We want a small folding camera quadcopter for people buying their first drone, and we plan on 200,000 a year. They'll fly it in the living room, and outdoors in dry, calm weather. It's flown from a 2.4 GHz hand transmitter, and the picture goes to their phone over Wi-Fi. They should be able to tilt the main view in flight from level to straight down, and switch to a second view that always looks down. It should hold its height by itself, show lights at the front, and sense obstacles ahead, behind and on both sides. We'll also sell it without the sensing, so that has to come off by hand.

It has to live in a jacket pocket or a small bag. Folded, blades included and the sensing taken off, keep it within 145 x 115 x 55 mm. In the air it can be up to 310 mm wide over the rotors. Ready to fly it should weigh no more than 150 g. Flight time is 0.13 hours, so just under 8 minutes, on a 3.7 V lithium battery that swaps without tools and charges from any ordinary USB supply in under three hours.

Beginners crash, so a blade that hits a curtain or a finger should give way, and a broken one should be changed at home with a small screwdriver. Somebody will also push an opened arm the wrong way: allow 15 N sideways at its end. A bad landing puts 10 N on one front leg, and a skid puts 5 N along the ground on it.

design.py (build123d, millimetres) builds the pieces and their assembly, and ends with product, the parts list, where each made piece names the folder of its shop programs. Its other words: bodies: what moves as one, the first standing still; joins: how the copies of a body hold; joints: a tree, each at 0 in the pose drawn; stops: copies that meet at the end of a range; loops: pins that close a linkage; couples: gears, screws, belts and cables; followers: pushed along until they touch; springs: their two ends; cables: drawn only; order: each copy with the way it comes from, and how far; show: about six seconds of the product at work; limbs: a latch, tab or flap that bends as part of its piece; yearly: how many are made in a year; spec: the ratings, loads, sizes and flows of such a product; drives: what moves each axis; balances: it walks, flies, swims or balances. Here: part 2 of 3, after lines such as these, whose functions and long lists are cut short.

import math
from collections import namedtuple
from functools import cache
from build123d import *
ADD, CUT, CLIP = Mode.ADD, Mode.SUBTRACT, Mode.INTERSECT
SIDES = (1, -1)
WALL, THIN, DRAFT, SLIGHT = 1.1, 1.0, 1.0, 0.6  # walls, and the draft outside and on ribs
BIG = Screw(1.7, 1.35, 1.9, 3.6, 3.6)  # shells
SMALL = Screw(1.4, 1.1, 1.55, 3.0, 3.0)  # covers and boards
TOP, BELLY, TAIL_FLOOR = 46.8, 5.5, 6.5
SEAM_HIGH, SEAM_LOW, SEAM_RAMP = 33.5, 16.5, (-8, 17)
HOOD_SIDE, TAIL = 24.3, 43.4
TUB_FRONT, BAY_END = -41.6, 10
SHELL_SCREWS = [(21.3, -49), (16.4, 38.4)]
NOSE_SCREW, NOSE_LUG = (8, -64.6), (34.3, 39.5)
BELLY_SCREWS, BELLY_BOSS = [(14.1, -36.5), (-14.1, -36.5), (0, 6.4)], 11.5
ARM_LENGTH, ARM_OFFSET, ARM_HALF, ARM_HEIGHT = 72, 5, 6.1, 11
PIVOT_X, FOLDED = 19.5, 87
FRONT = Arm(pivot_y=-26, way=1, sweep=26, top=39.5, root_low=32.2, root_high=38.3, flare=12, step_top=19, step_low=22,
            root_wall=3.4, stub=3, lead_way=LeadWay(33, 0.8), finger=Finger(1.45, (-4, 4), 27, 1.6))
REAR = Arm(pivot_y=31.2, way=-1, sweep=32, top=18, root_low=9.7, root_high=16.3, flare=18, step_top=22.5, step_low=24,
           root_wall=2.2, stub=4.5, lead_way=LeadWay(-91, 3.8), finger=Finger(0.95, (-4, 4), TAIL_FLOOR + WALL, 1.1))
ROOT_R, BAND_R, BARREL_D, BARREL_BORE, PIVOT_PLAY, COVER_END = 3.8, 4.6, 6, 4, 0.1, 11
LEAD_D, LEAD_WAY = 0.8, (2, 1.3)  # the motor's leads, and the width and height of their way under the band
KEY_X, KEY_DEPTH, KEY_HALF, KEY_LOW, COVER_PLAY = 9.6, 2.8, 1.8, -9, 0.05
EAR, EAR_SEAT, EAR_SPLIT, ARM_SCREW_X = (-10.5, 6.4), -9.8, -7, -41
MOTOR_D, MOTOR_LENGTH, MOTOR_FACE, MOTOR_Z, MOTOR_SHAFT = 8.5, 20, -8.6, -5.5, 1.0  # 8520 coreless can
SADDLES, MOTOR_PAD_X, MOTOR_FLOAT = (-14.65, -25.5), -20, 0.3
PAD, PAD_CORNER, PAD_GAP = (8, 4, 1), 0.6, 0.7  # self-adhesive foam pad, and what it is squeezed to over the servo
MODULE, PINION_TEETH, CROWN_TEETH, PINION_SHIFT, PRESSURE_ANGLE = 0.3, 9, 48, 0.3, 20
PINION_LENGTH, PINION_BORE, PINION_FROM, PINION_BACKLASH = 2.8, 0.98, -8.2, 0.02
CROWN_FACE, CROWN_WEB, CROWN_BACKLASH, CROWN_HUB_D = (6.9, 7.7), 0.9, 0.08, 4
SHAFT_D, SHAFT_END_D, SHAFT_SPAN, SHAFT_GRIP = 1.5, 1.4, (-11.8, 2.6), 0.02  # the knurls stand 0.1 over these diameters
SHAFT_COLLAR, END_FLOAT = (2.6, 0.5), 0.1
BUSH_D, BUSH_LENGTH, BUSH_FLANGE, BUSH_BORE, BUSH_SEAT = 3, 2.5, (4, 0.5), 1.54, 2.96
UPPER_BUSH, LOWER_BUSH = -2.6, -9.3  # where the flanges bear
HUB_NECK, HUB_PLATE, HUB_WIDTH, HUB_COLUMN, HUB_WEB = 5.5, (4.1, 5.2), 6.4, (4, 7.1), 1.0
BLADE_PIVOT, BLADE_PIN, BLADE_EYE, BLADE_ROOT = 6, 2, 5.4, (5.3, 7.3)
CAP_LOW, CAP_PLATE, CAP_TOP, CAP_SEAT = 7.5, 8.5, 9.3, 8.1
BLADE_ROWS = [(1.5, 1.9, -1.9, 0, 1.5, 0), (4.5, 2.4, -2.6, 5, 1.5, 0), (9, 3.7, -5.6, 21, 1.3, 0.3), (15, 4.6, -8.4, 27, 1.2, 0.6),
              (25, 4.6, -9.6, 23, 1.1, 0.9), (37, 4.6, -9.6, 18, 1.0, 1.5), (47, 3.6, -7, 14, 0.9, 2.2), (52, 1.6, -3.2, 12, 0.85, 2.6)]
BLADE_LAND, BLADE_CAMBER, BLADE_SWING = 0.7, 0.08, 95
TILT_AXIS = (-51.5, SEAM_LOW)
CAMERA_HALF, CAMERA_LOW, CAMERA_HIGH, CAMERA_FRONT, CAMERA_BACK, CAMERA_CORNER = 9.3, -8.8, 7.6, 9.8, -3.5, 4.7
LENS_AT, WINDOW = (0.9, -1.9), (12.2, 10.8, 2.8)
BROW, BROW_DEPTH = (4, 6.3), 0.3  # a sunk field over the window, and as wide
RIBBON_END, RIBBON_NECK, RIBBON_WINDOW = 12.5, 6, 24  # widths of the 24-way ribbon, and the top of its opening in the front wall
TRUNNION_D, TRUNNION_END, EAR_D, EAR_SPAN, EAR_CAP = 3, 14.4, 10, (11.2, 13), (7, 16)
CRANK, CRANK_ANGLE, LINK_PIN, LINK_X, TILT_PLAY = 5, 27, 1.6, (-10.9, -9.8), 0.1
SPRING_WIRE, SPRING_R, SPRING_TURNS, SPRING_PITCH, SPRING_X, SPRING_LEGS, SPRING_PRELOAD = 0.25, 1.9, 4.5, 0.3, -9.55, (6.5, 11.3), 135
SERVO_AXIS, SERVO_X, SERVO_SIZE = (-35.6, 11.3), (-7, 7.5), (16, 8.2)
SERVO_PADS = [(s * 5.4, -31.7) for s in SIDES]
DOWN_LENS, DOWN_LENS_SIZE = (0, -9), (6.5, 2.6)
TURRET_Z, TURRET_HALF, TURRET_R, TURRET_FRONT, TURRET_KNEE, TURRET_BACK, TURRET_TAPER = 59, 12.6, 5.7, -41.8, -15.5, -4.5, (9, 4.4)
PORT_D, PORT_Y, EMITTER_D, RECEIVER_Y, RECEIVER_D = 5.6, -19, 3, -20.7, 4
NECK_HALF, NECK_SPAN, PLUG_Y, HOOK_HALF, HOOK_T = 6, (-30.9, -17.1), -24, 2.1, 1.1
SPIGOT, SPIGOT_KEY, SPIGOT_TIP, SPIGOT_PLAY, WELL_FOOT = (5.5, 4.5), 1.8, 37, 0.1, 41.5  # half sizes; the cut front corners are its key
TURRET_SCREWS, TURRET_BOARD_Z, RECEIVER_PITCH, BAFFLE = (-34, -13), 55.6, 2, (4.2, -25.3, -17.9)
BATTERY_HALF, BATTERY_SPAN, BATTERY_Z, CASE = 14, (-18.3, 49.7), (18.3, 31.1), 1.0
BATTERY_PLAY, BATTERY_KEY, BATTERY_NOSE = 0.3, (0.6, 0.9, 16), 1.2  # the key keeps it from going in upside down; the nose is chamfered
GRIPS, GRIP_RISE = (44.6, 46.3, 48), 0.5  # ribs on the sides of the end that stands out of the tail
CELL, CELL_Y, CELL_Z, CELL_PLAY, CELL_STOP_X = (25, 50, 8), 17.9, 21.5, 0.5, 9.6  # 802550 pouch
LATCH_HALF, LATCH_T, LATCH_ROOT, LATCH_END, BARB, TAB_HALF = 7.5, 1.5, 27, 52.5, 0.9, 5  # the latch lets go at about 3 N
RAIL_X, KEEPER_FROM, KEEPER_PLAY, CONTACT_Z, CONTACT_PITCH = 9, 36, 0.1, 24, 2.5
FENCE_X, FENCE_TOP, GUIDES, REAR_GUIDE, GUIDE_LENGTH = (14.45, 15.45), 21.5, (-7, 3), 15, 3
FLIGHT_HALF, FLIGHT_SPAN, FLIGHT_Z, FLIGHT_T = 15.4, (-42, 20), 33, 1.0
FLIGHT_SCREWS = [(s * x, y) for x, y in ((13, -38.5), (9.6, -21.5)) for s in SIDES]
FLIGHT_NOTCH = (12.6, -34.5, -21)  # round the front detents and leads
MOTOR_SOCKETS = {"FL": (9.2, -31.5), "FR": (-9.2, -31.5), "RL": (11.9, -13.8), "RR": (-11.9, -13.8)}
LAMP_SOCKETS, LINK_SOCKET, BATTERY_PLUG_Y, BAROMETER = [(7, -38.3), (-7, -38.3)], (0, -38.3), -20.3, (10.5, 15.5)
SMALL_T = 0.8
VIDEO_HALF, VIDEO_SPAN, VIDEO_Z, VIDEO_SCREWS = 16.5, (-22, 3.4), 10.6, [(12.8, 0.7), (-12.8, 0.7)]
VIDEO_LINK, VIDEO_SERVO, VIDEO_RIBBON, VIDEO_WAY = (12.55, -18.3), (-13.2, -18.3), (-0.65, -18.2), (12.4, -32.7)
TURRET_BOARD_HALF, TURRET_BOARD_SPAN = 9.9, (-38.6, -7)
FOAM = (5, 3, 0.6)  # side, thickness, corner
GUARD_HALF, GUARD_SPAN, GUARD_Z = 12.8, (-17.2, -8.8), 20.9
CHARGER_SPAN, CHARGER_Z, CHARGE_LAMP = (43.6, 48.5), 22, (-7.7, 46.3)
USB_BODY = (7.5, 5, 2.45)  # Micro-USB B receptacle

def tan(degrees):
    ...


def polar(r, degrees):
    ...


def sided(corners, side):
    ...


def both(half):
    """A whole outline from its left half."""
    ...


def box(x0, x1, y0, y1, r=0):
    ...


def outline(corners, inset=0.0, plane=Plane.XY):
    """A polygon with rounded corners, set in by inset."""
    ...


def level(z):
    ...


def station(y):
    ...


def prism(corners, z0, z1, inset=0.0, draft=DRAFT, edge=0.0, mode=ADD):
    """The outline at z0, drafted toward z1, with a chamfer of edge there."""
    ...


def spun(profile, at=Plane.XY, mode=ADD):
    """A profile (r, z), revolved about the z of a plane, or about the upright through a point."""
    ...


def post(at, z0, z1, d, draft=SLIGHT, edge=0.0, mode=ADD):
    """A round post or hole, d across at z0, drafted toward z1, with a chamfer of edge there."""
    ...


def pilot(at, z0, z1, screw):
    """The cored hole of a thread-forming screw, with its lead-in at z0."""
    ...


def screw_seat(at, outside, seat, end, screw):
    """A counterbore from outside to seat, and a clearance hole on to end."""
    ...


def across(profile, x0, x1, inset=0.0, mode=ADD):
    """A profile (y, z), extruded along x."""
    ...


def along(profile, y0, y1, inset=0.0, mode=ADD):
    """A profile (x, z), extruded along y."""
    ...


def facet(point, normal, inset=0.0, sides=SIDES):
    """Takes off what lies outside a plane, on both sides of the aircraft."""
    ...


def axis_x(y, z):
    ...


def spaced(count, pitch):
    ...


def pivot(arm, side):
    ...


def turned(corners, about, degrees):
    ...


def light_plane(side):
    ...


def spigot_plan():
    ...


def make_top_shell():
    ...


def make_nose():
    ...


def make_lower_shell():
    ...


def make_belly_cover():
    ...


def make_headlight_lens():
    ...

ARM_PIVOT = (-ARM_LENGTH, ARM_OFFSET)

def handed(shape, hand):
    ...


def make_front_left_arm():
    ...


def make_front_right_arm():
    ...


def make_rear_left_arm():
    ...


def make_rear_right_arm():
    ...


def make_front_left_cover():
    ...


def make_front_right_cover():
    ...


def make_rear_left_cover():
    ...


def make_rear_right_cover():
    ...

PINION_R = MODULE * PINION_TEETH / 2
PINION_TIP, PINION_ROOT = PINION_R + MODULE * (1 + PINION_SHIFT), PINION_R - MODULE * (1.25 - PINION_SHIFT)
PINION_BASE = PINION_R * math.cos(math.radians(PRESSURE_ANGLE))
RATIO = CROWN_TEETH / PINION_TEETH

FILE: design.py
CROWN_TIP, CROWN_ROOT = MOTOR_Z - PINION_ROOT - 0.1, MOTOR_Z - PINION_TIP - 0.15
# The gear is pressed up to the shaft's collar, and the hub down to its tip. Collar and hub take the upper bush between them, which sets the mesh.
SHAFT_SHOULDER, HUB_FOOT = UPPER_BUSH - BUSH_FLANGE[1] - 0.02, UPPER_BUSH + BUSH_LENGTH + END_FLOAT - 0.02
CROWN_HUB = (LOWER_BUSH + BUSH_FLANGE[1] + 0.3, SHAFT_SHOULDER - SHAFT_COLLAR[1])


def flank_angle(r):
    """The pinion's pressure angle at radius r, in radians."""
    return math.acos(min(PINION_BASE / r, 1))


def half_tooth(r):
    """Half the angle that a tooth of the pinion fills at radius r, in radians."""
    involute = lambda a: math.tan(a) - a
    thick = MODULE * (math.pi / 2 + 2 * PINION_SHIFT * tan(PRESSURE_ANGLE)) - PINION_BACKLASH
    return thick / (2 * PINION_R) + involute(math.radians(PRESSURE_ANGLE)) - involute(flank_angle(r))


def make_pinion():
    radii = [PINION_BASE + (PINION_TIP - PINION_BASE) * f for f in (0, 0.15, 0.5, 1)]
    flank = [polar(r, math.degrees(half_tooth(r))) for r in radii]
    foot = polar(PINION_ROOT - 0.1, math.degrees(half_tooth(PINION_BASE)))
    with BuildPart() as pinion:
        with BuildSketch(mode=Mode.PRIVATE) as tooth:
            with BuildLine():
                for s in SIDES:
                    Spline(*[(x, s * y) for x, y in flank])
                Line(flank[-1], (flank[-1][0], -flank[-1][1]))
                Polyline(flank[0], foot, (foot[0], -foot[1]), (flank[0][0], -flank[0][1]))
            make_face()
        with BuildSketch():
            Circle(PINION_ROOT)
            with PolarLocations(0, PINION_TEETH):
                add(tooth.sketch)
            Circle(PINION_BORE / 2, mode=CUT)
        extrude(amount=PINION_LENGTH)
    return pinion.part


def crown_section(r):
    """At each radius a face gear's tooth is that of the rack which rolls on the pinion at the same speed."""
    rolling = r / RATIO
    half = rolling * (math.pi / PINION_TEETH - half_tooth(rolling)) - CROWN_BACKLASH / 2
    widths = [(half + (MOTOR_Z - rolling - z) * math.tan(flank_angle(rolling)), z) for z in (CROWN_ROOT - 0.02, CROWN_TIP)]
    return outline(both(widths), plane=Plane.YZ.offset(r))


def make_crown_gear():
    with BuildPart() as gear:
        post((0, 0), CROWN_ROOT - CROWN_WEB, CROWN_ROOT, 2 * CROWN_FACE[1] + 0.1, 0)
        post((0, 0), CROWN_ROOT, CROWN_HUB[1], CROWN_HUB_D, DRAFT, 0.3)
        post((0, 0), CROWN_ROOT, CROWN_HUB[0], CROWN_HUB_D, 0, 0.3)
        with BuildPart(mode=Mode.PRIVATE) as tooth:
            loft([crown_section(r) for r in (CROWN_FACE[0], sum(CROWN_FACE) / 2, CROWN_FACE[1])], ruled=True)
        with PolarLocations(0, CROWN_TEETH):
            add(tooth.part)
        with BuildSketch(level(CROWN_ROOT)):
            with PolarLocations(4.5, 6):
                Circle(1.5)
        extrude(amount=-CROWN_WEB, mode=CUT)
        post((0, 0), *CROWN_HUB, SHAFT_D - SHAFT_GRIP, 0, mode=CUT)
        post((0, 0), CROWN_HUB[1] - 0.3, CROWN_HUB[1] + 0.1, SHAFT_D - SHAFT_GRIP, -35, mode=CUT)
    return gear.part


def shaft_profile():
    """The hub's end is thinner, so that its knurl passes through the upper bush."""
    (z0, z1), r, end, collar = SHAFT_SPAN, SHAFT_D / 2, SHAFT_END_D / 2, SHAFT_COLLAR[0] / 2
    return [(0, z0), (r - 0.2, z0), (r, z0 + 0.3), (r, CROWN_HUB[1]), (collar, CROWN_HUB[1]), (collar, SHAFT_SHOULDER), (r, SHAFT_SHOULDER),
            (r, 0), (end, 0.15), (end, z1 - 0.3), (end - 0.2, z1), (0, z1)]


def make_rotor_shaft():
    with BuildPart() as shaft:  # knurled under the gear and under the hub
        spun(shaft_profile())
    return shaft.part


def make_bush():
    """Flanged sintered bush; its flange bears on z = 0, and the spindle keeps it in its seat."""
    (flange, thick), r = BUSH_FLANGE, BUSH_D / 2
    with BuildPart() as bush:
        spun([(BUSH_BORE / 2, thick), (flange / 2, thick), (flange / 2, 0), (r, 0), (r, 0.2 - BUSH_LENGTH), (r - 0.2, -BUSH_LENGTH), (BUSH_BORE / 2, -BUSH_LENGTH)])
    return bush.part


def make_motor_can():
    """8520 coreless motor; its face is z = 0."""
    with BuildPart() as can:
        spun([(0.52, 0), (MOTOR_D / 2, 0, 0.4), (MOTOR_D / 2, -MOTOR_LENGTH, 0.2), (0, -MOTOR_LENGTH), (0, -17.1), (0.52, -17.1)])
    return can.part


def make_motor_shaft():
    with BuildPart() as shaft:
        post((0, 0), -17, 4.2, MOTOR_SHAFT, 0, 0.15)
        with BuildSketch(level(0.8)):  # straight knurl under the pinion
            with PolarLocations(MOTOR_SHAFT / 2 - 0.05, 10):
                RegularPolygon(0.08, 4)
        extrude(amount=2.2)
    return shaft.part


# ======== Rotors
def yoke(z0, z1, inset=0.0, mode=ADD):
    with BuildSketch(level(z0)) as plate:
        SlotCenterToCenter(2 * BLADE_PIVOT, HUB_WIDTH - 2 * inset)
    extrude(plate.sketch, z1 - z0, mode=mode)


def make_hub():
    with BuildPart() as hub:
        yoke(*HUB_PLATE)
        post((0, 0), HUB_PLATE[0], HUB_FOOT, HUB_NECK, DRAFT, 0.3)
        post((0, 0), HUB_PLATE[1], HUB_COLUMN[1], HUB_COLUMN[0], 0)
        for s in SIDES:
            post((s * BLADE_PIVOT, 0), HUB_PLATE[1], CAP_PLATE - 0.3, BLADE_PIN, 0, 0.3)
        r, floor = (SHAFT_END_D - SHAFT_GRIP) / 2, SHAFT_SPAN[1]
        pilot((0, 0), HUB_COLUMN[1], floor + HUB_WEB, SMALL)
        spun([(0, HUB_FOOT), (r + 0.25, HUB_FOOT), (r, HUB_FOOT + 0.3), (r, floor), (0, floor)], mode=CUT)
    return hub.part


def make_hub_cap():
    with BuildPart() as cap:
        yoke(CAP_LOW, CAP_PLATE + 0.3)
        yoke(CAP_PLATE, CAP_PLATE + 0.3, 0.9, CUT)
        post((0, 0), CAP_PLATE, CAP_TOP, HUB_WIDTH - 0.4, 0, 0.3)
        post((0, 0), CAP_LOW, HUB_COLUMN[1], HUB_COLUMN[0], 0)
        screw_seat((0, 0), CAP_TOP, CAP_SEAT, HUB_COLUMN[1], SMALL)
        for s in SIDES:
            post((s * BLADE_PIVOT, 0), CAP_LOW, CAP_TOP, BLADE_PIN + 0.1, 0, mode=CUT)
    return cap.part


def camber_line(x, lead, trail, pitch, thick, rise):
    """Trailing edge, crest and leading edge of a section's mean line."""
    z = sum(BLADE_ROOT) / 2 + rise
    return [Vector(x, y, z + y * tan(pitch) + bow * BLADE_CAMBER * (lead - trail) * min(pitch / 10, 1)) for y, bow in ((trail, 0), ((lead + trail) / 2, 1), (lead, 0))]


def blade_section(*row):
    upper, lower = ([p + Vector(0, 0, s * t / 2) for p, t in zip(camber_line(*row), (BLADE_LAND, row[4], BLADE_LAND))] for s in SIDES)
    return Face(Wire([Edge.make_spline(upper, parameters=[0, 1, 2]), Edge.make_line(upper[2], lower[2]),
                      Edge.make_spline(lower[::-1], parameters=[0, 1, 2]), Edge.make_line(lower[0], upper[0])]))


@cache
def blade():
    """It turns counter-clockwise, seen from above."""
    with BuildPart() as body:
        loft([blade_section(*row) for row in BLADE_ROWS])
        post((0, 0), *BLADE_ROOT, BLADE_EYE, 0)
        post((0, 0), *BLADE_ROOT, BLADE_PIN + 0.2, 0, mode=CUT)
    return body.part


def make_blade_a():
    return handed(blade(), -1)


def make_blade_b():
    return handed(blade(), 1)


# ======== Camera
def camera_plan():
    half, low, high, c = CAMERA_HALF, CAMERA_LOW, CAMERA_HIGH, CAMERA_CORNER
    return [(c - half, low, 1.5), (half, low, 1.5), (half, high, 1.5), (-half, high, 1.5), (-half, low + c, 1.5)]


def window_plan():
    (x, y), (w, h, c) = LENS_AT, WINDOW
    return [(x - w / 2 + c, y - h / 2, 0.5), (x + w / 2, y - h / 2, 0.5), (x + w / 2, y + h / 2, 0.5), (x - w / 2, y + h / 2, 0.5), (x - w / 2, y - h / 2 + c, 0.5)]


WINDOW_SEAT, LENS_SEAT = CAMERA_FRONT - 1.4, CAMERA_FRONT - 3.6
CAMERA_SCREW = (0, CAMERA_HIGH - 2.6)
TILT_PIN = polar(CRANK, CRANK_ANGLE)  # behind and above the axis


def make_camera_housing():
    with BuildPart() as housing:
        prism(camera_plan(), 0, CAMERA_FRONT, edge=0.6)
        prism(camera_plan(), 0, CAMERA_BACK)
        with BuildPart(mode=CUT):  # the room inside
            prism(camera_plan(), CAMERA_BACK, CAMERA_FRONT - THIN - BROW_DEPTH, THIN + 0.15, 0.8)
            prism(window_plan(), LENS_SEAT, CAMERA_FRONT, -1.7, 0, mode=CUT)
            post(CAMERA_SCREW, CAMERA_BACK, CAMERA_FRONT, SMALL.boss + 0.4, -SLIGHT, mode=CUT)
        pilot(CAMERA_SCREW, CAMERA_BACK, 3, SMALL)
        for step, depth in ((0, 0), (0.8, 0.35), (1.5, 0.7), (2.2, 1.0)):  # window seat and the stepped hood behind it
            prism(window_plan(), CAMERA_FRONT, WINDOW_SEAT - depth, step, 0, mode=CUT)
        post(LENS_AT, LENS_SEAT, CAMERA_FRONT, 5.2, 0, mode=CUT)
        prism(box(LENS_AT[0] - WINDOW[0] / 2, LENS_AT[0] + WINDOW[0] / 2, *BROW, 0.3), CAMERA_FRONT, CAMERA_FRONT - BROW_DEPTH, draft=0, mode=CUT)
        post(axis_x(0, 0), -TRUNNION_END, -CAMERA_HALF + 0.5, TRUNNION_D, 0)
        post(axis_x(0, 0), CAMERA_HALF - 0.5, TRUNNION_END, TRUNNION_D, 0)
        spun([(0, CAMERA_HALF - 0.5), (-CAMERA_BACK, CAMERA_HALF - 0.5), (-CAMERA_BACK, EAR_SPAN[0] - 0.3), (0, EAR_SPAN[0] - 0.1)], axis_x(0, 0))
    return housing.part


def make_camera_lid():
    flange = -TILT_PIN[0] - 0.9
    with BuildPart() as lid:
        prism(camera_plan(), CAMERA_BACK, flange, 0.06, 0)
        prism(camera_plan(), CAMERA_BACK + 0.8, flange + THIN, THIN + 0.25, 0)  # spigot
        prism(camera_plan(), CAMERA_BACK + 0.8, flange + THIN, 2 * THIN + 0.25, 0, mode=CUT)
        post(CAMERA_SCREW, CAMERA_BACK, CAMERA_BACK + 1, SMALL.boss + 0.9, 0, mode=CUT)
        post(CAMERA_SCREW, CAMERA_BACK, flange, SMALL.boss + 0.9, 0)
        post(CAMERA_SCREW, CAMERA_BACK, flange, SMALL.clear, 0, mode=CUT)
        across([(CAMERA_LOW - 1, flange + 1.4), (CAMERA_LOW + 3, flange - 0.6), (CAMERA_LOW - 1, flange - 0.6)], -12, 12, mode=CUT)  # clears the belly
        prism(box(-RIBBON_END / 2 - 0.25, RIBBON_END / 2 + 0.25, -1.6, -0.4), 0, flange, draft=0, mode=CUT)  # way for the ribbon
        post(axis_x(TILT_PIN[1], -TILT_PIN[0]), -CAMERA_HALF + 0.5, LINK_X[0] - 0.1, LINK_PIN, 0, 0.2)  # pin of the tilt link
    return lid.part


def make_camera_window():
    with BuildPart() as window:
        prism(window_plan(), WINDOW_SEAT, WINDOW_SEAT + 1, 0.06, 0)
    return window.part


def make_lens_module():
    """It looks along z, and bears on z = 0."""
    with BuildPart() as module:
        prism(box(-4, 4, -4, 4), -2.2, -5.4, draft=0)
        post((0, 0), -2.2, 0, 7, 0)
        spun([(0, 0), (2.5, 0), (2.5, 1.5), (1.4, 1.5), (1.1, 1.2), (0, 1.4)])
    return module.part


def make_belly_lens_module():
    half, height = DOWN_LENS_SIZE[0] / 2, DOWN_LENS_SIZE[1]
    with BuildPart() as module:
        prism(box(-half, half, -half, half), 0, height, draft=0)
        spun([(0, 0), (2.25, 0), (2.25, -1.6), (1.2, -1.6), (1, -1.3), (0, -1.5)])
    return module.part


def make_servo_case():
    """Its output axis is x."""
    length, height = SERVO_SIZE
    with BuildPart() as case:
        across(box(-height / 2, length - height / 2, -height / 2, height / 2, 0.6), *SERVO_X)
        post(axis_x(0, 0), SERVO_X[0], SERVO_X[0] + 4, 3.05, 0, mode=CUT)
    return case.part


def make_servo_horn():
    face = LINK_X[1] + 0.2
    with BuildPart() as horn:
        post(axis_x(0, 0), SERVO_X[0] + 3.95, face, 3, 0)
        post(axis_x(0, 0), SERVO_X[0] - 0.1, face, 4.6, 0)
        with BuildSketch(Plane.YZ.offset(face)):
            with Locations((TILT_PIN[0] / 2, TILT_PIN[1] / 2)):
                SlotCenterToCenter(CRANK, 3.2, CRANK_ANGLE)
            with Locations(TILT_PIN):
                Circle((LINK_PIN + TILT_PLAY) / 2, mode=CUT)
        extrude(amount=1.3)
    return horn.part


LINK_LENGTH = math.dist(TILT_AXIS, SERVO_AXIS)


def make_tilt_link():
    """An eye for the camera's pin at the origin, and a pin for the servo's horn."""
    thick = LINK_X[1] - LINK_X[0]
    with BuildPart() as link:
        prism(box(0, LINK_LENGTH, -1, 1), 0, thick, draft=0)
        post((0, 0), 0, thick, LINK_PIN + 2, 0)
        post((0, 0), 0, thick, LINK_PIN + TILT_PLAY, 0, mode=CUT)
        post((LINK_LENGTH, 0), 0, thick, 3, 0)
        post((LINK_LENGTH, 0), thick, thick + 2, LINK_PIN, 0, 0.25)
    return link.part


# The spring's short leg lies under the link's pin, which gives the angle that it is wound through
SPRING_ANGLE = 360 * SPRING_TURNS + math.degrees(math.asin((SPRING_R + (SPRING_WIRE + LINK_PIN) / 2) / CRANK)) - CRANK_ANGLE


def make_tilt_spring():
    """On the right trunnion, wound about z. It presses the camera down with 0.5 to 1.6 mN m, and so takes up all play in the tilt drive."""
    short, long = SPRING_LEGS
    with BuildPart() as spring:
        with BuildLine() as wire:
            coil = Helix(SPRING_PITCH, SPRING_PITCH * SPRING_ANGLE / 360, SPRING_R, lefthand=True)
            Line((SPRING_R, long), coil @ 0)
            Line(coil @ 1, coil @ 1 + Vector(polar(short, -SPRING_ANGLE - 90)))
        with BuildSketch(station(long)):
            with Locations((SPRING_R, 0)):
                Circle(SPRING_WIRE / 2)
        sweep(path=wire.wire())
    return spring.part


# ======== Turret
FACE_Y, FACE_T = TURRET_FRONT + 1, 1.2  # front and thickness of the face


def turret_section(y, half, r, inset):
    with BuildSketch(station(y)) as section:
        with Locations((0, TURRET_Z)):
            SlotOverall(2 * (half - inset), 2 * (r - inset))
    return section.sketch


@cache
def turret_skin(inset):
    with BuildPart() as skin:
        rows = [(TURRET_FRONT - 2, TURRET_HALF, TURRET_R), (TURRET_KNEE, TURRET_HALF, TURRET_R), (TURRET_BACK, *TURRET_TAPER)]
        loft([turret_section(*row, inset) for row in rows], ruled=True)
        for way in SIDES:
            facet((0, TURRET_BACK - 0.05, TURRET_Z), (0, 1, way * tan(3)), inset, (1,))
            if not inset:
                facet((0, TURRET_FRONT, TURRET_Z), (0, -1, way * tan(DRAFT)), 0, (1,))
    return skin.part


def ports():
    """Where the emitters' flanges bear, facing outward: front, left, right, rear."""
    side = TURRET_HALF - THIN - 0.45
    return [Plane((0, FACE_Y + FACE_T, TURRET_Z), x_dir=(1, 0, 0), z_dir=(0, -1, 0)), Plane((side, PORT_Y, TURRET_Z), x_dir=(0, 1, 0), z_dir=(1, 0, 0)),
            Plane((-side, PORT_Y, TURRET_Z), x_dir=(0, -1, 0), z_dir=(-1, 0, 0)), Plane((0, TURRET_BACK - THIN - 0.2, TURRET_Z), x_dir=(-1, 0, 0), z_dir=(0, 1, 0))]


def turret_half(way):
    with BuildPart() as half:
        add(turret_skin(0))
        add(turret_skin(THIN), mode=CUT)
        with BuildPart():  # the rim and a rib hold the face between them
            extrude(turret_section(TURRET_FRONT + 0.1, TURRET_HALF, TURRET_R, THIN / 2), FACE_T + 1.9, dir=(0, 1, 0))
            extrude(turret_section(TURRET_FRONT, TURRET_HALF, TURRET_R, THIN + 0.35), 4, dir=(0, 1, 0), mode=CUT)
        extrude(turret_section(FACE_Y - 0.04, TURRET_HALF, TURRET_R, THIN - 0.08), FACE_T + 0.08, dir=(0, 1, 0), mode=CUT)
        for port in ports()[1:]:
            spun([(0, 0), (PORT_D / 2, 0), (PORT_D / 2, 2.3), (PORT_D / 2 - 0.4, 2.7), (0, 2.7)], port)
            post(port, -0.5, 3, EMITTER_D + 0.1, 0, mode=CUT)
        facet((0, 0, TURRET_Z), (0, 0, -way), sides=(1,))
    return half.part


def make_turret_top():
    roof = TURRET_Z + TURRET_R
    with BuildPart() as top:
        add(turret_half(1))
        post((0, RECEIVER_Y), roof - 0.3, roof + 2.2, RECEIVER_D + 2, 3, 0.3)
        post((0, RECEIVER_Y), roof - 1.5, roof + 3, RECEIVER_D + 0.1, 0, mode=CUT)
        for y in TURRET_SCREWS:
            post((0, y), TURRET_BOARD_Z + SMALL_T, roof - 0.8, SMALL.boss, -SLIGHT)
            pilot((0, y), TURRET_BOARD_Z + SMALL_T, roof - 2, SMALL)
        with BuildPart():  # a baffle down to the board shuts the receiver off from the backs of the emitters
            room = box(-BAFFLE[0], *BAFFLE, 0.5)
            prism(room, TURRET_BOARD_Z + SMALL_T, roof - 0.5, -WALL, -SLIGHT)
            prism(room, TURRET_BOARD_Z + SMALL_T, roof - 0.5, draft=SLIGHT, mode=CUT)
    return top.part


def hook_windows(z0, z1, mode):
    """Openings in the floor over the barbs."""
    for s in SIDES:
        prism(box(-HOOK_HALF - 0.4, HOOK_HALF + 0.4, PLUG_Y + s * SPIGOT[1], PLUG_Y + s * (SPIGOT[1] + 1.4)), z0, z1, draft=-SLIGHT, mode=mode)


def make_turret_base():
    floor, reach, catch = TURRET_Z - TURRET_R, SPIGOT[1], TOP - WALL - 0.05
    with BuildPart() as base:
        add(turret_half(-1))
        neck = box(-NECK_HALF, NECK_HALF, *NECK_SPAN, 2)
        prism(neck, TOP, floor + 0.3, draft=-DRAFT)
        prism(neck, TOP, floor, THIN - 0.05, SLIGHT, mode=CUT)
        with BuildPart():  # two cheeks shroud the pins, and enter the well 7 mm before these meet their socket
            prism(spigot_plan(), floor + 0.3, SPIGOT_TIP, (TOP - floor - 0.3) * tan(SLIGHT), SLIGHT, 0.4)
            prism(spigot_plan(), SPIGOT_TIP, floor + 0.3, THIN, SLIGHT, mode=CUT)
            prism(box(-HOOK_HALF - 1.1, HOOK_HALF + 1.1, *NECK_SPAN), floor + 0.3, SPIGOT_TIP, draft=-SLIGHT, mode=CUT)
        hook_windows(catch, floor + 2, CUT)
        with BuildPart():  # snap hooks with ramps, so that a pull of a few newtons unplugs the turret
            hook = [(reach - HOOK_T - 0.08, floor + 0.3), (reach - 0.08, floor + 0.3), (reach, catch), (reach + 0.6, catch - 0.45), (reach - 0.1, catch - 1.9),
                    (reach - HOOK_T + 0.1, catch - 1.9)]
            for s in SIDES:
                across([(PLUG_Y + s * y, z) for y, z in hook], -3, 3)
            prism(box(-HOOK_HALF, HOOK_HALF, *NECK_SPAN), floor + 1, catch - 2, draft=SLIGHT, mode=CLIP)
        prism(box(-4.3, 4.3, PLUG_Y - 1.25, PLUG_Y + 1.25), floor - 0.1, floor + 2, draft=0, mode=CUT)
        for y in TURRET_SCREWS:
            post((0, y), TURRET_BOARD_Z, floor + 0.6, SMALL.head + 1.9, 0)
            screw_seat((0, y), floor - 1, TURRET_BOARD_Z - THIN, TURRET_BOARD_Z, SMALL)
    return base.part


def make_turret_face():
    """It lies on z = 0 and looks along z."""
    with BuildPart() as face:
        with BuildSketch():
            SlotOverall(2 * (TURRET_HALF - THIN), 2 * (TURRET_R - THIN))
        extrude(amount=FACE_T)
        spun([(0, FACE_T), (PORT_D / 2 + 0.2, FACE_T), (PORT_D / 2, 2.5), (PORT_D / 2 - 0.4, 2.9), (0, 2.9)])
        post((0, 0), 0, 3, EMITTER_D + 0.1, 0, mode=CUT)
    return face.part


def make_lamp():
    """3 mm lamp; its flange stands on z = 0."""
    with BuildPart() as lamp:
        spun([(0, 0), (1.9, 0), (1.9, 1), (1.48, 1), (1.46, 5.15, 1.4), (0, 5.15)])
        for s in SIDES:
            prism(box(s * 1.27 - 0.25, s * 1.27 + 0.25, -0.25, 0.25), 0, -2.5, draft=0)
    return lamp.part


EMITTER_LEGS = 2.6  # from where the flange bears to the holes in the board


def make_emitter():
    """3 mm emitter with its legs bent down to the board; it looks along z, and up is y."""
    with BuildPart() as emitter:
        spun([(0, -1), (1.9, -1), (1.9, 0), (1.5, 0), (1.5, 4.1, 1.45), (0, 4.1)])
        back, foot = -EMITTER_LEGS, TURRET_BOARD_Z + SMALL_T - TURRET_Z
        for s in SIDES:
            across([(0.25, -1), (0.25, back - 0.25), (foot, back - 0.25), (foot, back + 0.25), (-0.25, back + 0.25), (-0.25, -1)], s * 1.27 - 0.25, s * 1.27 + 0.25)
    return emitter.part


def make_receiver():
    """It stands on its board at z = 0."""
    roof = TURRET_Z + TURRET_R - TURRET_BOARD_Z - SMALL_T
    with BuildPart() as receiver:
        spun([(0, roof - 3), (2.5, roof - 3), (2.5, roof - THIN - 0.1), (RECEIVER_D / 2, roof - THIN - 0.1), (RECEIVER_D / 2, roof + 4, 1.9), (0, roof + 4)])
        for x in spaced(3, RECEIVER_PITCH):
            prism(box(x - 0.25, x + 0.25, -0.25, 0.25), 0, roof - 3, draft=0)
    return receiver.part


SOCKET_HEIGHT = 6.4


def make_turret_plug():
    """Long pin header, 4 x 2 mm; it hangs from its board at z = 0."""
    with BuildPart() as plug:
        prism(box(-4, 4, -1, 1), 0, TOP - 2 - TURRET_BOARD_Z, draft=0)
        for x in spaced(4, 2):
            prism(box(x - 0.25, x + 0.25, -0.25, 0.25), 0, SPIGOT_TIP + 0.4 - TURRET_BOARD_Z, draft=0, edge=0.15)
    return plug.part


def make_turret_socket():
    with BuildPart() as socket:
        prism(box(-4.2, 4.2, -1.2, 1.2), 0, SOCKET_HEIGHT, draft=0)
        for x in spaced(4, 2):
            prism(box(x - 0.25, x + 0.25, -0.25, 0.25), 1.5, SOCKET_HEIGHT, draft=0, mode=CUT)
            prism(box(x - 0.25, x + 0.25, -0.25, 0.25), SOCKET_HEIGHT - 0.6, SOCKET_HEIGHT, draft=-40, mode=CUT)
    return socket.part


# ======== Battery
BATTERY_PLAN = both([(BATTERY_HALF - BATTERY_NOSE, BATTERY_SPAN[0]), (BATTERY_HALF, BATTERY_SPAN[0] + BATTERY_NOSE), (BATTERY_HALF, BATTERY_SPAN[1], 1.2)])
TRAY_TOP, GUARD_TOP, CHARGER_TOP = BATTERY_Z[0] + CASE, GUARD_Z + SMALL_T, CHARGER_Z + SMALL_T
CELL_FRONT, CELL_BACK = (CELL_Y + s * (CELL[1] / 2 + CELL_PLAY) for s in (-1, 1))  # the ends of its room


def make_battery_tray():
    catch, rib, low, (front, back) = TAIL - WALL - 0.1, (LATCH_HALF + 1.1, LATCH_HALF + 2.2), BATTERY_Z[0], BATTERY_SPAN
    with BuildPart() as tray:
        prism(BATTERY_PLAN, low, TRAY_TOP, draft=0)
        prism(box(-4.9, 4.9, front, front + CASE), TRAY_TOP, GUARD_TOP - 0.1, draft=0)  # shuts the notch under the socket
        facet((0, front + BATTERY_NOSE, low), (0, -0.3, -1), sides=(1,))
        prism(box(-LATCH_HALF, LATCH_HALF, LATCH_ROOT, back), low, low + LATCH_T, draft=0)  # leaf of the latch
        prism(box(-TAB_HALF, TAB_HALF, back - 3, LATCH_END, 1.5), low, low + LATCH_T, draft=0)  # thumb tab
        for s in SIDES:
            prism(sided(box(LATCH_HALF, LATCH_HALF + 1, LATCH_ROOT, back + 1), s), low, TRAY_TOP, draft=0, mode=CUT)
            # Ribs that carry the cell and both boards, and locate the lid
            for y in spaced(2, 40):
                prism(sided(box(BATTERY_HALF - CASE - 1.3, BATTERY_HALF - CASE - 0.1, CELL_Y + y - 2, CELL_Y + y + 2), s), TRAY_TOP, CELL_Z, draft=0)
            prism(sided(box(*rib, CELL_FRONT - WALL, back - CASE - 0.1), s), TRAY_TOP, CELL_Z, draft=0)
            prism(sided(box(*rib, CELL_BACK + WALL + 0.3, back - CASE - 0.1), s), TRAY_TOP, CHARGER_Z, draft=0)
            prism(sided(box(GUARD_HALF - 1.2, GUARD_HALF, front + CASE + 1, front + 5.5), s), TRAY_TOP, GUARD_Z, draft=0)
        prism(box(-rib[1], rib[1], CELL_FRONT - WALL, CELL_FRONT), TRAY_TOP, GUARD_Z + 1.3, draft=0)
        prism(box(-rib[1], rib[1], LATCH_ROOT - WALL, LATCH_ROOT), TRAY_TOP, CELL_Z, draft=0)  # root of the leaf
        across([(catch, TRAY_TOP), (catch - 2.6, TRAY_TOP), (catch - 2.6, low), (catch - 0.4, low - BARB), (catch, low - BARB)], -3, 3)
        prism(box(-3, 3, LATCH_END - 1.6, LATCH_END - 0.4), low, low - 0.8, draft=0)
    return tray.part


def battery_notches(mode):
    """For the socket in front, and behind for the latch, the charging board's tongue and its socket."""
    (front, back), (width, _, height) = BATTERY_SPAN, USB_BODY
    for half, y, top in ((5.1, front, GUARD_TOP + 5.1), (LATCH_HALF + 1, back, CHARGER_TOP + 0.1), (width / 2 + 0.25, back, CHARGER_TOP + height + 0.3)):
        prism(box(-half, half, y - 2, y + 2), top, TRAY_TOP - 1, draft=-DRAFT, mode=mode)


@cache
def battery_skin(inset):
    with BuildPart() as skin:
        prism(BATTERY_PLAN, TRAY_TOP, BATTERY_Z[1] - inset, inset, SLIGHT, 0 if inset else 0.5)
        facet((0, BATTERY_SPAN[0] + 2 * BATTERY_NOSE, BATTERY_Z[1]), (0, -1, 2), inset, (1,))
    return skin.part

def make_battery_lid():
    (key, rise, length), front, top = BATTERY_KEY, BATTERY_SPAN[0], BATTERY_Z[1]
    with BuildPart() as lid:
        add(battery_skin(0))
        for s in SIDES:
            for y in GRIPS:
                prism(sided(box(BATTERY_HALF - 0.5, BATTERY_HALF + GRIP_RISE, y - 0.4, y + 0.4), s), TRAY_TOP, top - 1.5, draft=SLIGHT)
        add(battery_skin(CASE), mode=CUT)
        for s in SIDES:  # a stop between cell and charging board takes the plug's push, and two ribs hold the boards down
            prism(sided(box(CELL_STOP_X, BATTERY_HALF - 0.5, CELL_BACK + 0.1, CELL_BACK + WALL), s), CELL_Z + 0.2, top - 0.5, draft=-SLIGHT)
            for y0, y1, z in ((front + 3.2, front + 4.1, GUARD_TOP), (CELL_BACK + 0.5, CELL_BACK + 2.3, CHARGER_TOP)):
                prism(sided(box(GUARD_HALF - 1, BATTERY_HALF - 0.5, y0, y1), s), z, top - 0.5, draft=-SLIGHT)
        across([(front + 2 * BATTERY_NOSE, top), (front + 4 * BATTERY_NOSE, top + rise), (front + length - 3, top + rise), (front + length, top)], -key, key)
        battery_notches(CUT)
        post(CHARGE_LAMP, top - CASE, top, 2, 0, mode=CUT)  # the charging lamp shows through it
    return lid.part


def make_cell():
    with BuildPart() as cell:
        along(box(-CELL[0] / 2, CELL[0] / 2, 0, CELL[2], 0.5), -CELL[1] / 2, CELL[1] / 2)
    return cell.part


def make_battery_socket():
    """It stands on its board at z = 0, with its mouth at y = 0."""
    z = CONTACT_Z - GUARD_Z - SMALL_T
    with BuildPart() as socket:
        prism(box(-4.9, 4.9, 0, 7.8), 0, 5, draft=0)
        for x in spaced(3, CONTACT_PITCH):
            along(box(x - 0.25, x + 0.25, z - 1.5, z + 1.5), 0, 5, mode=CUT)
    return socket.part


def make_charging_socket():
    """Micro-USB B receptacle; it lies on its board at z = 0, with its mouth at x = 0."""
    width, depth, height = USB_BODY
    shell = both([(width / 2 - 0.8, 0), (width / 2, 0.9), (width / 2, height, 0.5)])
    with BuildPart() as socket:
        across(shell, -depth, 0)
        across(shell, -3.5, 0, 0.3, CUT)
        across(box(-2.5, 2.5, height - 1.2, height - 0.6), -3.5, -0.8)
    return socket.part


def make_battery_plug():
    """It hangs from the flight board at z = 0."""
    z, face = CONTACT_Z - FLIGHT_Z, BATTERY_SPAN[0] - BATTERY_PLUG_Y
    with BuildPart() as plug:
        prism(box(-5, 5, -1.6, face - 0.6), 0, z - 2.4, draft=0)
        for x in spaced(3, CONTACT_PITCH):
            across(box(0, face + 4.4, z - 1.3, z + 1.3, 0.5), x - 0.25, x + 0.25)
    return plug.part


# ======== Boards and connectors
FLIGHT_PLAN = both([(FLIGHT_HALF, FLIGHT_SPAN[0], 1.5), (FLIGHT_HALF, FLIGHT_NOTCH[1], 0.5), (FLIGHT_NOTCH[0], FLIGHT_NOTCH[1], 1),
                    (FLIGHT_NOTCH[0], FLIGHT_NOTCH[2], 1), (FLIGHT_HALF, FLIGHT_NOTCH[2], 0.5), (FLIGHT_HALF, FLIGHT_SPAN[1], 1.5)])
VIDEO_PLAN = box(-VIDEO_HALF, VIDEO_HALF, *VIDEO_SPAN, 1.5)
TURRET_BOARD_PLAN = both([(TURRET_BOARD_HALF, TURRET_BOARD_SPAN[0], 1), (TURRET_BOARD_HALF, TURRET_KNEE, 1), (5.5, TURRET_BOARD_SPAN[1], 1)])
GUARD_PLAN = both([(GUARD_HALF, GUARD_SPAN[0], 1.5), (GUARD_HALF, GUARD_SPAN[1], 0.5)])
CHARGER_PLAN = both([(CELL_STOP_X - 1.2, CHARGER_SPAN[0]), (CELL_STOP_X - 0.2, CELL_BACK + WALL + 0.1), (GUARD_HALF, CELL_BACK + WALL + 0.1, 0.5),
                     (GUARD_HALF, CHARGER_SPAN[1], 0.5), (7, CHARGER_SPAN[1]), (6, BATTERY_SPAN[1] - 0.2)])
BOARD_HOLE = 1.7


def board(plan, thickness, screws=()):
    with BuildPart() as bare:
        with BuildSketch():
            add(outline(plan))
            for at in screws:
                with Locations(at):
                    Circle(BOARD_HOLE / 2, mode=CUT)
        extrude(amount=thickness, dir=(0, 0, 1))
    return bare.part


def make_flight_board():
    return board(FLIGHT_PLAN, FLIGHT_T, FLIGHT_SCREWS)


def make_video_board():
    return board(VIDEO_PLAN, SMALL_T, VIDEO_SCREWS)


def make_turret_board():
    return board(TURRET_BOARD_PLAN, SMALL_T, [(0, y) for y in TURRET_SCREWS])


def make_protection_board():
    return board(GUARD_PLAN, SMALL_T)


def make_charging_board():
    return board(CHARGER_PLAN, SMALL_T)


def make_barometer_foam():
    side, thickness, radius = FOAM
    with BuildPart() as foam:
        prism(box(-side / 2, side / 2, -side / 2, side / 2, radius), 0, thickness, draft=0)
    return foam.part


def make_foam_pad():
    length, width, thickness = PAD
    with BuildPart() as pad:
        prism(box(-length / 2, length / 2, -width / 2, width / 2, PAD_CORNER), 0, thickness, draft=0)
    return pad.part


# ways, pitch, width, height of the socket
PH2, PH2_FLAT = (2, 2.0, 4.5, 6.0), (2, 2.0, 5.0, 6.6)  # JST PH, with through pins and for surface mounting
MX2, MX3, MX4 = (2, 1.25, 3.2, 3.4), (3, 1.25, 3.2, 3.4), (4, 1.25, 3.2, 3.4)  # 1.25 mm wire-to-board
PH_SEAT = PH2_FLAT[3] - PH2[3]  # the same plug sits so much higher in the surface-mount socket


def plug_body(kind, play, top, mode, seat=0):
    ways, pitch, width, _ = kind
    half = (ways - 1) * pitch / 2 + pitch * 0.45 + 0.6
    prism(box(-half, half, 0.5 - width / 2, width / 2 - 0.5), seat + 1, top, -play, 0, mode=mode)
    prism(box(-0.5, 0.5, 0, width / 2), seat + 1.5, top, -play, 0, mode=mode)  # key


def make_socket(kind):
    ways, pitch, width, height = kind
    half = (ways - 1) * pitch / 2 + pitch * 0.45 + 1.05
    with BuildPart() as socket:
        prism(box(-half, half, -width / 2, width / 2), 0, height, draft=0)
        plug_body(kind, -0.01, height, CUT)  # the plug is held by friction
    return socket.part


def make_flat_socket():
    """It has no pins under the board, where the battery slides."""
    _, _, width, height = PH2_FLAT
    with BuildPart() as socket:
        prism(box(-4, 4, -width / 2, width / 2), 0, height, draft=0)
        plug_body(PH2, -0.01, height, CUT, PH_SEAT)
        prism(box(-0.5, 0.5, 0, width / 2), 1.5 + PH_SEAT, height, 0.01, 0, mode=CUT)
    return socket.part


def make_plug(kind):
    with BuildPart() as plug:
        plug_body(kind, 0, kind[3] + 0.6, ADD)
    return plug.part


def make_screw(screw, length):
    """Thread-forming pan head screw."""
    d = screw.d
    with BuildPart() as body:
        spun([(0, -length), (0.15, -length), (d / 2, 0.8 * d - length), (d / 2, 0), (0.95 * d, 0), (0.95 * d, 0.48 * d), (0.66 * d, 0.83 * d), (0, 0.83 * d)])
        for turn in (0, 90):
            with Locations(Location((0, 0, 0.83 * d), (0, 0, turn))):
                Box(d, 0.22 * d, 0.9 * d, mode=CUT)
    return body.part


# ======== Where the copies stand
Corner = namedtuple("Corner", "tag name arm side rotor_angle")
CORNERS = [Corner("FL", "Front left", FRONT, 1, 55), Corner("FR", "Front right", FRONT, -1, 65),
           Corner("RL", "Rear left", REAR, 1, 75), Corner("RR", "Rear right", REAR, -1, 60)]
UP, DOWN, FORE, AFT, LEFT, RIGHT = (0, 0, 1), (0, 0, -1), (0, -1, 0), (0, 1, 0), (1, 0, 0), (-1, 0, 0)
FLIP = Rot(180, 0, 0)


def hand(c):
    """1 where the arm folds counter-clockwise and its rotor turns clockwise, seen from above."""
    return c.arm.way * c.side


def heading(c):
    return 90 - c.side * (90 + c.arm.way * c.arm.sweep)


def arm_at(c):
    return Pos(*pivot(c.arm, c.side), c.arm.top) * Rot(0, 0, heading(c)) * Pos(ARM_LENGTH, -hand(c) * ARM_OFFSET)


def motor_at(c, x=MOTOR_FACE):
    return arm_at(c) * Plane((x, 0, MOTOR_Z), x_dir=UP, z_dir=LEFT).location


def motor_pads_at(c):
    """On the arm's two side walls; the motor squeezes them by a quarter, and can't turn."""
    y = ARM_HALF - THIN - (ARM_HEIGHT + MOTOR_Z) * tan(DRAFT)
    return [arm_at(c) * Plane((MOTOR_PAD_X, s * y, MOTOR_Z), x_dir=LEFT, z_dir=(0, -s, -tan(DRAFT))).location for s in SIDES]


def hub_at(c):
    return Pos(arm_at(c).position) * Rot(0, 0, c.rotor_angle)


def blades_at(c):
    return [hub_at(c) * Rot(0, 0, turn) * Pos(BLADE_PIVOT, 0) for turn in (0, 180)]


def lying(at, z):
    """A side-entry socket on a board, with its mouth to the front."""
    return Plane((*at, z + MX2[2] / 2), x_dir=LEFT, z_dir=FORE).location


def point(place, x=0, y=0, z=0):
    return [round(v, 3) for v in (place * Pos(x, y, z)).position]


def way(place, *direction):
    return [round(b - a, 3) for a, b in zip(point(place), point(place, *direction))]


CAMERA_AT = Plane((0, *TILT_AXIS), x_dir=LEFT, z_dir=FORE).location
SERVO_AT = Pos(0, *SERVO_AXIS)
SPRING_AT = Plane((SPRING_X - SPRING_PITCH * SPRING_ANGLE / 360, *TILT_AXIS), x_dir=DOWN, z_dir=LEFT).location
CAMERA_PIN, HORN_PIN = ([LINK_X[0], y + TILT_PIN[0], z + TILT_PIN[1]] for y, z in (TILT_AXIS, SERVO_AXIS))
LINK_AT = Plane(CAMERA_PIN, x_dir=Vector(HORN_PIN) - Vector(CAMERA_PIN), z_dir=LEFT).location
FLIGHT_TOP, VIDEO_TOP, TURRET_BOARD_TOP = FLIGHT_Z + FLIGHT_T, VIDEO_Z + SMALL_T, TURRET_BOARD_Z + SMALL_T
# Every motor socket has its key outboard and plus on pin 1, at its own -x. A rotor's sense comes from its motor, which is bought in two kinds.
MOTOR_SOCKETS_AT = {c.tag: Pos(*MOTOR_SOCKETS[c.tag], FLIGHT_TOP) * Rot(0, 0, -90 * c.side) for c in CORNERS}
MOTOR_PLUGS_AT = {c.tag: MOTOR_SOCKETS_AT[c.tag] * Pos(0, 0, PH_SEAT * (c.arm is REAR)) for c in CORNERS}
LAMP_PLUGS_AT = [lying(at, FLIGHT_TOP) for at in LAMP_SOCKETS]
LINK_PLUGS_AT = [lying(LINK_SOCKET, FLIGHT_TOP), lying(VIDEO_LINK, VIDEO_TOP)]
SERVO_PLUG_AT = lying(VIDEO_SERVO, VIDEO_TOP)
LAMPS_AT = [light_plane(s).location * Pos(0, 0, -5) for s in SIDES]

if __name__ == "__main__":
    can, spindle, pinion, gear, shaft, bush = make_motor_can(), make_motor_shaft(), make_pinion(), make_crown_gear(), make_rotor_shaft(), make_bush()
    hub, cap, blade_a, blade_b = make_hub(), make_hub_cap(), make_blade_a(), make_blade_b()
    lens, lamp, emitter, pad = make_headlight_lens(), make_lamp(), make_emitter(), make_foam_pad()
    shell_screw, short_screw, screw, long_screw = make_screw(BIG, 6), make_screw(SMALL, 4), make_screw(SMALL, 5), make_screw(SMALL, 6)
    assembly = Compound(children=[
        make_lower_shell(),  # Lower shell-1
        make_top_shell(),  # Top shell-1
        make_nose(),  # Nose-1
        make_belly_cover(),  # Belly cover-1
        *[light_plane(s).location * lens for s in SIDES],  # Headlight lens
        *[at * lamp for at in LAMPS_AT],  # Headlight lamp
        *[Pos(s * x, y, seam - 1.2) * FLIP * shell_screw for (x, y), seam in zip(SHELL_SCREWS, (SEAM_HIGH, SEAM_LOW)) for s in SIDES],  # Shell screw
        *[Pos(s * NOSE_SCREW[0], NOSE_SCREW[1], NOSE_LUG[0] - 1.2) * FLIP * screw for s in SIDES],  # Nose screw
        *[Pos(*at, BELLY_BOSS - 1.1) * FLIP * screw for at in BELLY_SCREWS],  # Belly screw
        arm_at(CORNERS[0]) * make_front_left_arm(),  # Front left arm-1
        arm_at(CORNERS[1]) * make_front_right_arm(),  # Front right arm-1
        arm_at(CORNERS[2]) * make_rear_left_arm(),  # Rear left arm-1
        arm_at(CORNERS[3]) * make_rear_right_arm(),  # Rear right arm-1
        arm_at(CORNERS[0]) * make_front_left_cover(),  # Front left cover-1
        arm_at(CORNERS[1]) * make_front_right_cover(),  # Front right cover-1
        arm_at(CORNERS[2]) * make_rear_left_cover(),  # Rear left cover-1
        arm_at(CORNERS[3]) * make_rear_right_cover(),  # Rear right cover-1
        *[arm_at(c) * Pos(EAR[0], s * EAR[1], EAR_SEAT) * FLIP * long_screw for c in CORNERS for s in SIDES],  # Pod screw
        *[arm_at(c) * Pos(ARM_SCREW_X, 0, 1.3 - ARM_HEIGHT) * FLIP * screw for c in CORNERS],  # Arm screw
        *[arm_at(c) * Pos(KEY_X, 0, -ARM_HEIGHT) * FLIP * screw for c in CORNERS],  # Collar screw
        *[motor_at(c) * can for c in CORNERS if hand(c) < 0],  # Motor can
        *[motor_at(c) * spindle for c in CORNERS if hand(c) < 0],  # Motor rotor
        *[motor_at(c) * can for c in CORNERS if hand(c) > 0],  # Reverse motor can
        *[motor_at(c) * spindle for c in CORNERS if hand(c) > 0],  # Reverse motor rotor
        *[at * pad for c in CORNERS for at in motor_pads_at(c)],  # Motor pad
        *[motor_at(c, PINION_FROM) * pinion for c in CORNERS],  # Pinion
        *[arm_at(c) * gear for c in CORNERS],  # Crown gear
        *[arm_at(c) * shaft for c in CORNERS],  # Rotor shaft
        *[arm_at(c) * at * bush for c in CORNERS for at in (Pos(0, 0, UPPER_BUSH) * FLIP, Pos(0, 0, LOWER_BUSH))],  # Bush
        *[hub_at(c) * hub for c in CORNERS],  # Hub
        *[hub_at(c) * cap for c in CORNERS],  # Hub cap
        *[hub_at(c) * Pos(0, 0, CAP_SEAT) * short_screw for c in CORNERS],  # Hub screw
        *[at * blade_a for c in CORNERS if hand(c) > 0 for at in blades_at(c)],  # Blade A
        *[at * blade_b for c in CORNERS if hand(c) < 0 for at in blades_at(c)],  # Blade B
        CAMERA_AT * make_camera_housing(),  # Camera housing-1
        CAMERA_AT * make_camera_lid(),  # Camera lid-1
        CAMERA_AT * make_camera_window(),  # Camera window-1
        CAMERA_AT * Pos(*LENS_AT, LENS_SEAT) * make_lens_module(),  # Lens module-1
        CAMERA_AT * Pos(*CAMERA_SCREW, -TILT_PIN[0] - 0.9) * FLIP * screw,  # Camera screw-1
        SERVO_AT * make_servo_case(),  # Servo case-1
        SERVO_AT * make_servo_horn(),  # Servo horn-1
        *[Pos(*at, SERVO_AXIS[1] + SERVO_SIZE[1] / 2) * Rot(0, 0, 90) * pad for at in SERVO_PADS],  # Servo pad
        LINK_AT * make_tilt_link(),  # Tilt link-1
        SPRING_AT * make_tilt_spring(),  # Tilt spring-1
        Pos(*DOWN_LENS, BELLY + WALL) * make_belly_lens_module(),  # Belly lens module-1
        Pos(0, 0, VIDEO_Z) * make_video_board(),  # Video board-1
        *[Pos(*at, VIDEO_TOP) * short_screw for at in VIDEO_SCREWS],  # Video board screw
        Pos(0, 0, FLIGHT_Z) * make_flight_board(),  # Flight board-1
        *[Pos(*at, FLIGHT_TOP) * screw for at in FLIGHT_SCREWS],  # Flight board screw
        Pos(*BAROMETER, FLIGHT_TOP) * make_barometer_foam(),  # Barometer foam-1
        *[MOTOR_SOCKETS_AT[c.tag] * make_socket(PH2) for c in CORNERS if c.arm is FRONT],  # Motor socket
        *[MOTOR_SOCKETS_AT[c.tag] * make_flat_socket() for c in CORNERS if c.arm is REAR],  # Rear motor socket
        *[at * make_plug(PH2) for at in MOTOR_PLUGS_AT.values()],  # Motor plug
        *[at * make_socket(MX2) for at in LAMP_PLUGS_AT],  # Lamp socket
        *[at * make_plug(MX2) for at in LAMP_PLUGS_AT],  # Lamp plug
        *[at * make_socket(MX4) for at in LINK_PLUGS_AT],  # Video socket
        *[at * make_plug(MX4) for at in LINK_PLUGS_AT],  # Video plug
        SERVO_PLUG_AT * make_socket(MX3),  # Servo socket-1
        SERVO_PLUG_AT * make_plug(MX3),  # Servo plug-1
        Pos(0, PLUG_Y, FLIGHT_TOP) * make_turret_socket(),  # Turret socket-1
        Pos(0, BATTERY_PLUG_Y, FLIGHT_Z) * make_battery_plug(),  # Battery plug-1
        make_turret_base(),  # Turret base-1
        make_turret_top(),  # Turret top-1
        ports()[0].location * make_turret_face(),  # Turret face-1
        Pos(0, 0, TURRET_BOARD_Z) * make_turret_board(),  # Turret board-1
        *[port.location * emitter for port in ports()],  # Infrared emitter
        Pos(0, RECEIVER_Y, TURRET_BOARD_TOP) * make_receiver(),  # Infrared receiver-1
        Pos(0, PLUG_Y, TURRET_BOARD_Z) * make_turret_plug(),  # Turret plug-1
        *[Pos(0, y, TURRET_BOARD_Z - THIN) * FLIP * screw for y in TURRET_SCREWS],  # Turret screw
        make_battery_tray(),  # Battery tray-1
        make_battery_lid(),  # Battery lid-1
        Pos(0, CELL_Y, CELL_Z) * make_cell(),  # Cell-1
        Pos(0, 0, GUARD_Z) * make_protection_board(),  # Protection board-1
        Pos(0, BATTERY_SPAN[0], GUARD_TOP) * make_battery_socket(),  # Battery socket-1
        Pos(0, 0, CHARGER_Z) * make_charging_board(),  # Charging board-1
        Pos(0, BATTERY_SPAN[1], CHARGER_TOP) * Rot(0, 0, 90) * make_charging_socket(),  # Charging socket-1
    ])


# ======== The product
def copies(name, *numbers):
    return [f"{name}-{n}" for n in numbers]


def put(what, come_from=None, travel=20):
    step = {"put": [what] if isinstance(what, str) else what}
    return {**step, "from": list(come_from), "travel": travel} if come_from else step


def group(name, *steps):
    return {"group": name, "steps": list(steps)}


def cable(d, colour, corners):
    """A lead along straight runs between corners (body, point), bent at three diameters or more."""
    spots = [Vector(at) for _, at in corners]
    runs = [b - a for a, b in zip(spots, spots[1:])]
    through = [(corners[0][0], spots[0], runs[0])]
    for (body, _), spot, into, out in zip(corners[1:], spots[1:], runs, runs[1:]):
        reach = max(3.1 * d, 0.8) * tan(into.get_angle(out) / 2)
        through += [(body, spot - into.normalized() * reach, into), (body, spot + out.normalized() * reach, out)]
    through.append((corners[-1][0], spots[-1], runs[-1]))
    return {"d": d, "finish": f"{colour} plastic", "through": [[body, [round(v, 2) for v in at], [round(v, 3) for v in run.normalized()]] for body, at, run in through]}


def on_frame(*spots):
    return [("frame", at) for at in spots]


def motor_lead(c, j):
    """From the motor's back along the arm, round the barrel under the band, and on to its plug; j is 1 for plus, -1 for minus."""
    arm, s, gap, (angle, mouth) = c.arm, c.side, 0.45 * j * c.side, c.arm.lead_way
    r, z, sx = (BARREL_D + LEAD_WAY[0]) / 2 - 0.1 + gap, arm.root_low + LEAD_WAY[1] / 2, abs(MOTOR_SOCKETS[c.tag][0])
    y, low = arm.way * gap, z - arm.top
    rise, groove = turned([(r, -arm.way * (mouth + t)) for t in (6, 4)], ARM_PIVOT, angle)
    inside = [(MOTOR_FACE - MOTOR_LENGTH, 2.9 + y, MOTOR_Z), (ARM_SCREW_X - 1.5, 2.9 + y, MOTOR_Z), (-49, 0.4 + y, MOTOR_Z + 0.3), (-57, 0.4 + y, low + 1.8),
              (*rise, low + 0.8), (*groove, low)]
    corners = [(f"arm {c.tag}", point(arm_at(c), x, hand(c) * y, z)) for x, y, z in inside]
    start = arm.way * (angle - arm.sweep)  # from where they meet the barrel, the leads go round behind it to its inner side
    steps = math.ceil((180 - start) / 40)
    step = (180 - start) / steps
    for k in range(steps):
        x, y = polar(r / math.cos(math.radians(step / 2)), start + (k + 0.5) * step)
        corners.append((f"arm {c.tag}" if k < steps / 2 else "frame", (s * (PIVOT_X + x), arm.pivot_y + y, z)))
    plug = point(MOTOR_PLUGS_AT[c.tag], -j * PH2[1] / 2, 0, PH2[3] + 0.6)
    top, x = plug[2] + 3.1 - gap, PIVOT_X - r
    if arm is FRONT:  # folding unwinds them
        run = [(x - 0.15, FLIGHT_NOTCH[1] + 1.8, z), (x - 0.15, FLIGHT_NOTCH[1] + 1.8, top)]
    else:  # folding winds them on, and a bow in the tail gives the 9 mm for it
        bow, trough, up, floor = RAIL_X + 1.6 - gap, FENCE_X[1] + 0.7, BAY_END + 3.1 - gap, TAIL_FLOOR + WALL + 1.2
        run = [(x, arm.pivot_y - 7, z), (bow, arm.pivot_y - 11.6, floor), (bow, up, floor), (trough, up, floor), (trough, up, SEAM_LOW + 2.4 - gap),
               (trough, GUIDES[0] - gap, SEAM_LOW + 2.4 - gap), (trough, GUIDES[0] - gap, FLIGHT_TOP + 2), (sx + 1, GUIDES[0] - gap, top)]
    return corners + on_frame(*sided(run, s), (*plug[:2], top), plug)


def lamp_lead(k, j):
    x, y, z = point(LAMP_PLUGS_AT[k], j * MX2[1] / 2, 0, MX2[3] + 0.6)
    return on_frame(point(LAMPS_AT[k], 1.27 * j, 0, -2.5), point(LAMPS_AT[k], 1.27 * j, 0, -7), (x, y - 5, z), (x, y, z))


def video_lead(dx):
    """Its S under the flight board lets the belly come off by 20 mm."""
    (x0, y0, z0), (x1, y1, z1) = (point(at, dx, 0, MX4[3] + 0.6) for at in LINK_PLUGS_AT)
    loop = [(x0 + x, y, z) for x, y, z in ((0, -37, FLIGHT_Z - 1.4), (2, -26, 29.8), (3, -26, 25.5), (7, -37.5, 25.5), (7.5, -37.5, 21))]
    return on_frame((x0, y0, z0), (x0, y0 - 3.5, z0), (x0, y0 - 3.5, FLIGHT_Z - 1.4), *loop, (x1, VIDEO_WAY[1], 21), (x1, VIDEO_WAY[1], z1), (x1, y1, z1))


def servo_lead(dx):
    x, y, z = point(SERVO_PLUG_AT, dx, 0, MX3[3] + 0.6)
    return on_frame((SERVO_X[0], y - 4.4 + dx * 0.55, z), (x, y - 4.4 + dx * 0.55, z), (x, y, z))


ribbon_z, (ribbon_x, ribbon_y) = SEAM_LOW - 0.5, VIDEO_RIBBON  # the front socket lies on the board, the belly's under it
CAMERA_RIBBON = [("camera", point(CAMERA_AT, 0, -1, LENS_SEAT - 5.4)), ("camera", point(CAMERA_AT, 0, -1, -7)),
                 *on_frame((0, TUB_FRONT - 0.6, ribbon_z), (0, -38.3, ribbon_z), (0, -38.3, 24), (0, -34, 24), (0, -34, ribbon_z),  # slack for 90 degrees of tilt
                           (ribbon_x, ribbon_y - 4.9, ribbon_z), (ribbon_x, ribbon_y - 4.9, VIDEO_TOP + 0.7), (ribbon_x, ribbon_y - 2, VIDEO_TOP + 0.7))]
BELLY_RIBBON = on_frame((0, DOWN_LENS[1] + DOWN_LENS_SIZE[0] / 2, 8.2), (0, 2, 8.2), (0, 2, VIDEO_Z - 0.7), (ribbon_x, ribbon_y + 2, VIDEO_Z - 0.7))

bodies = {"frame": ["Lower shell-1"], "camera": ["Camera housing-1", "Camera lid-1", "Camera window-1", "Lens module-1", "Camera screw-1"],
          "horn": ["Servo horn-1"], "link": ["Tilt link-1"]}
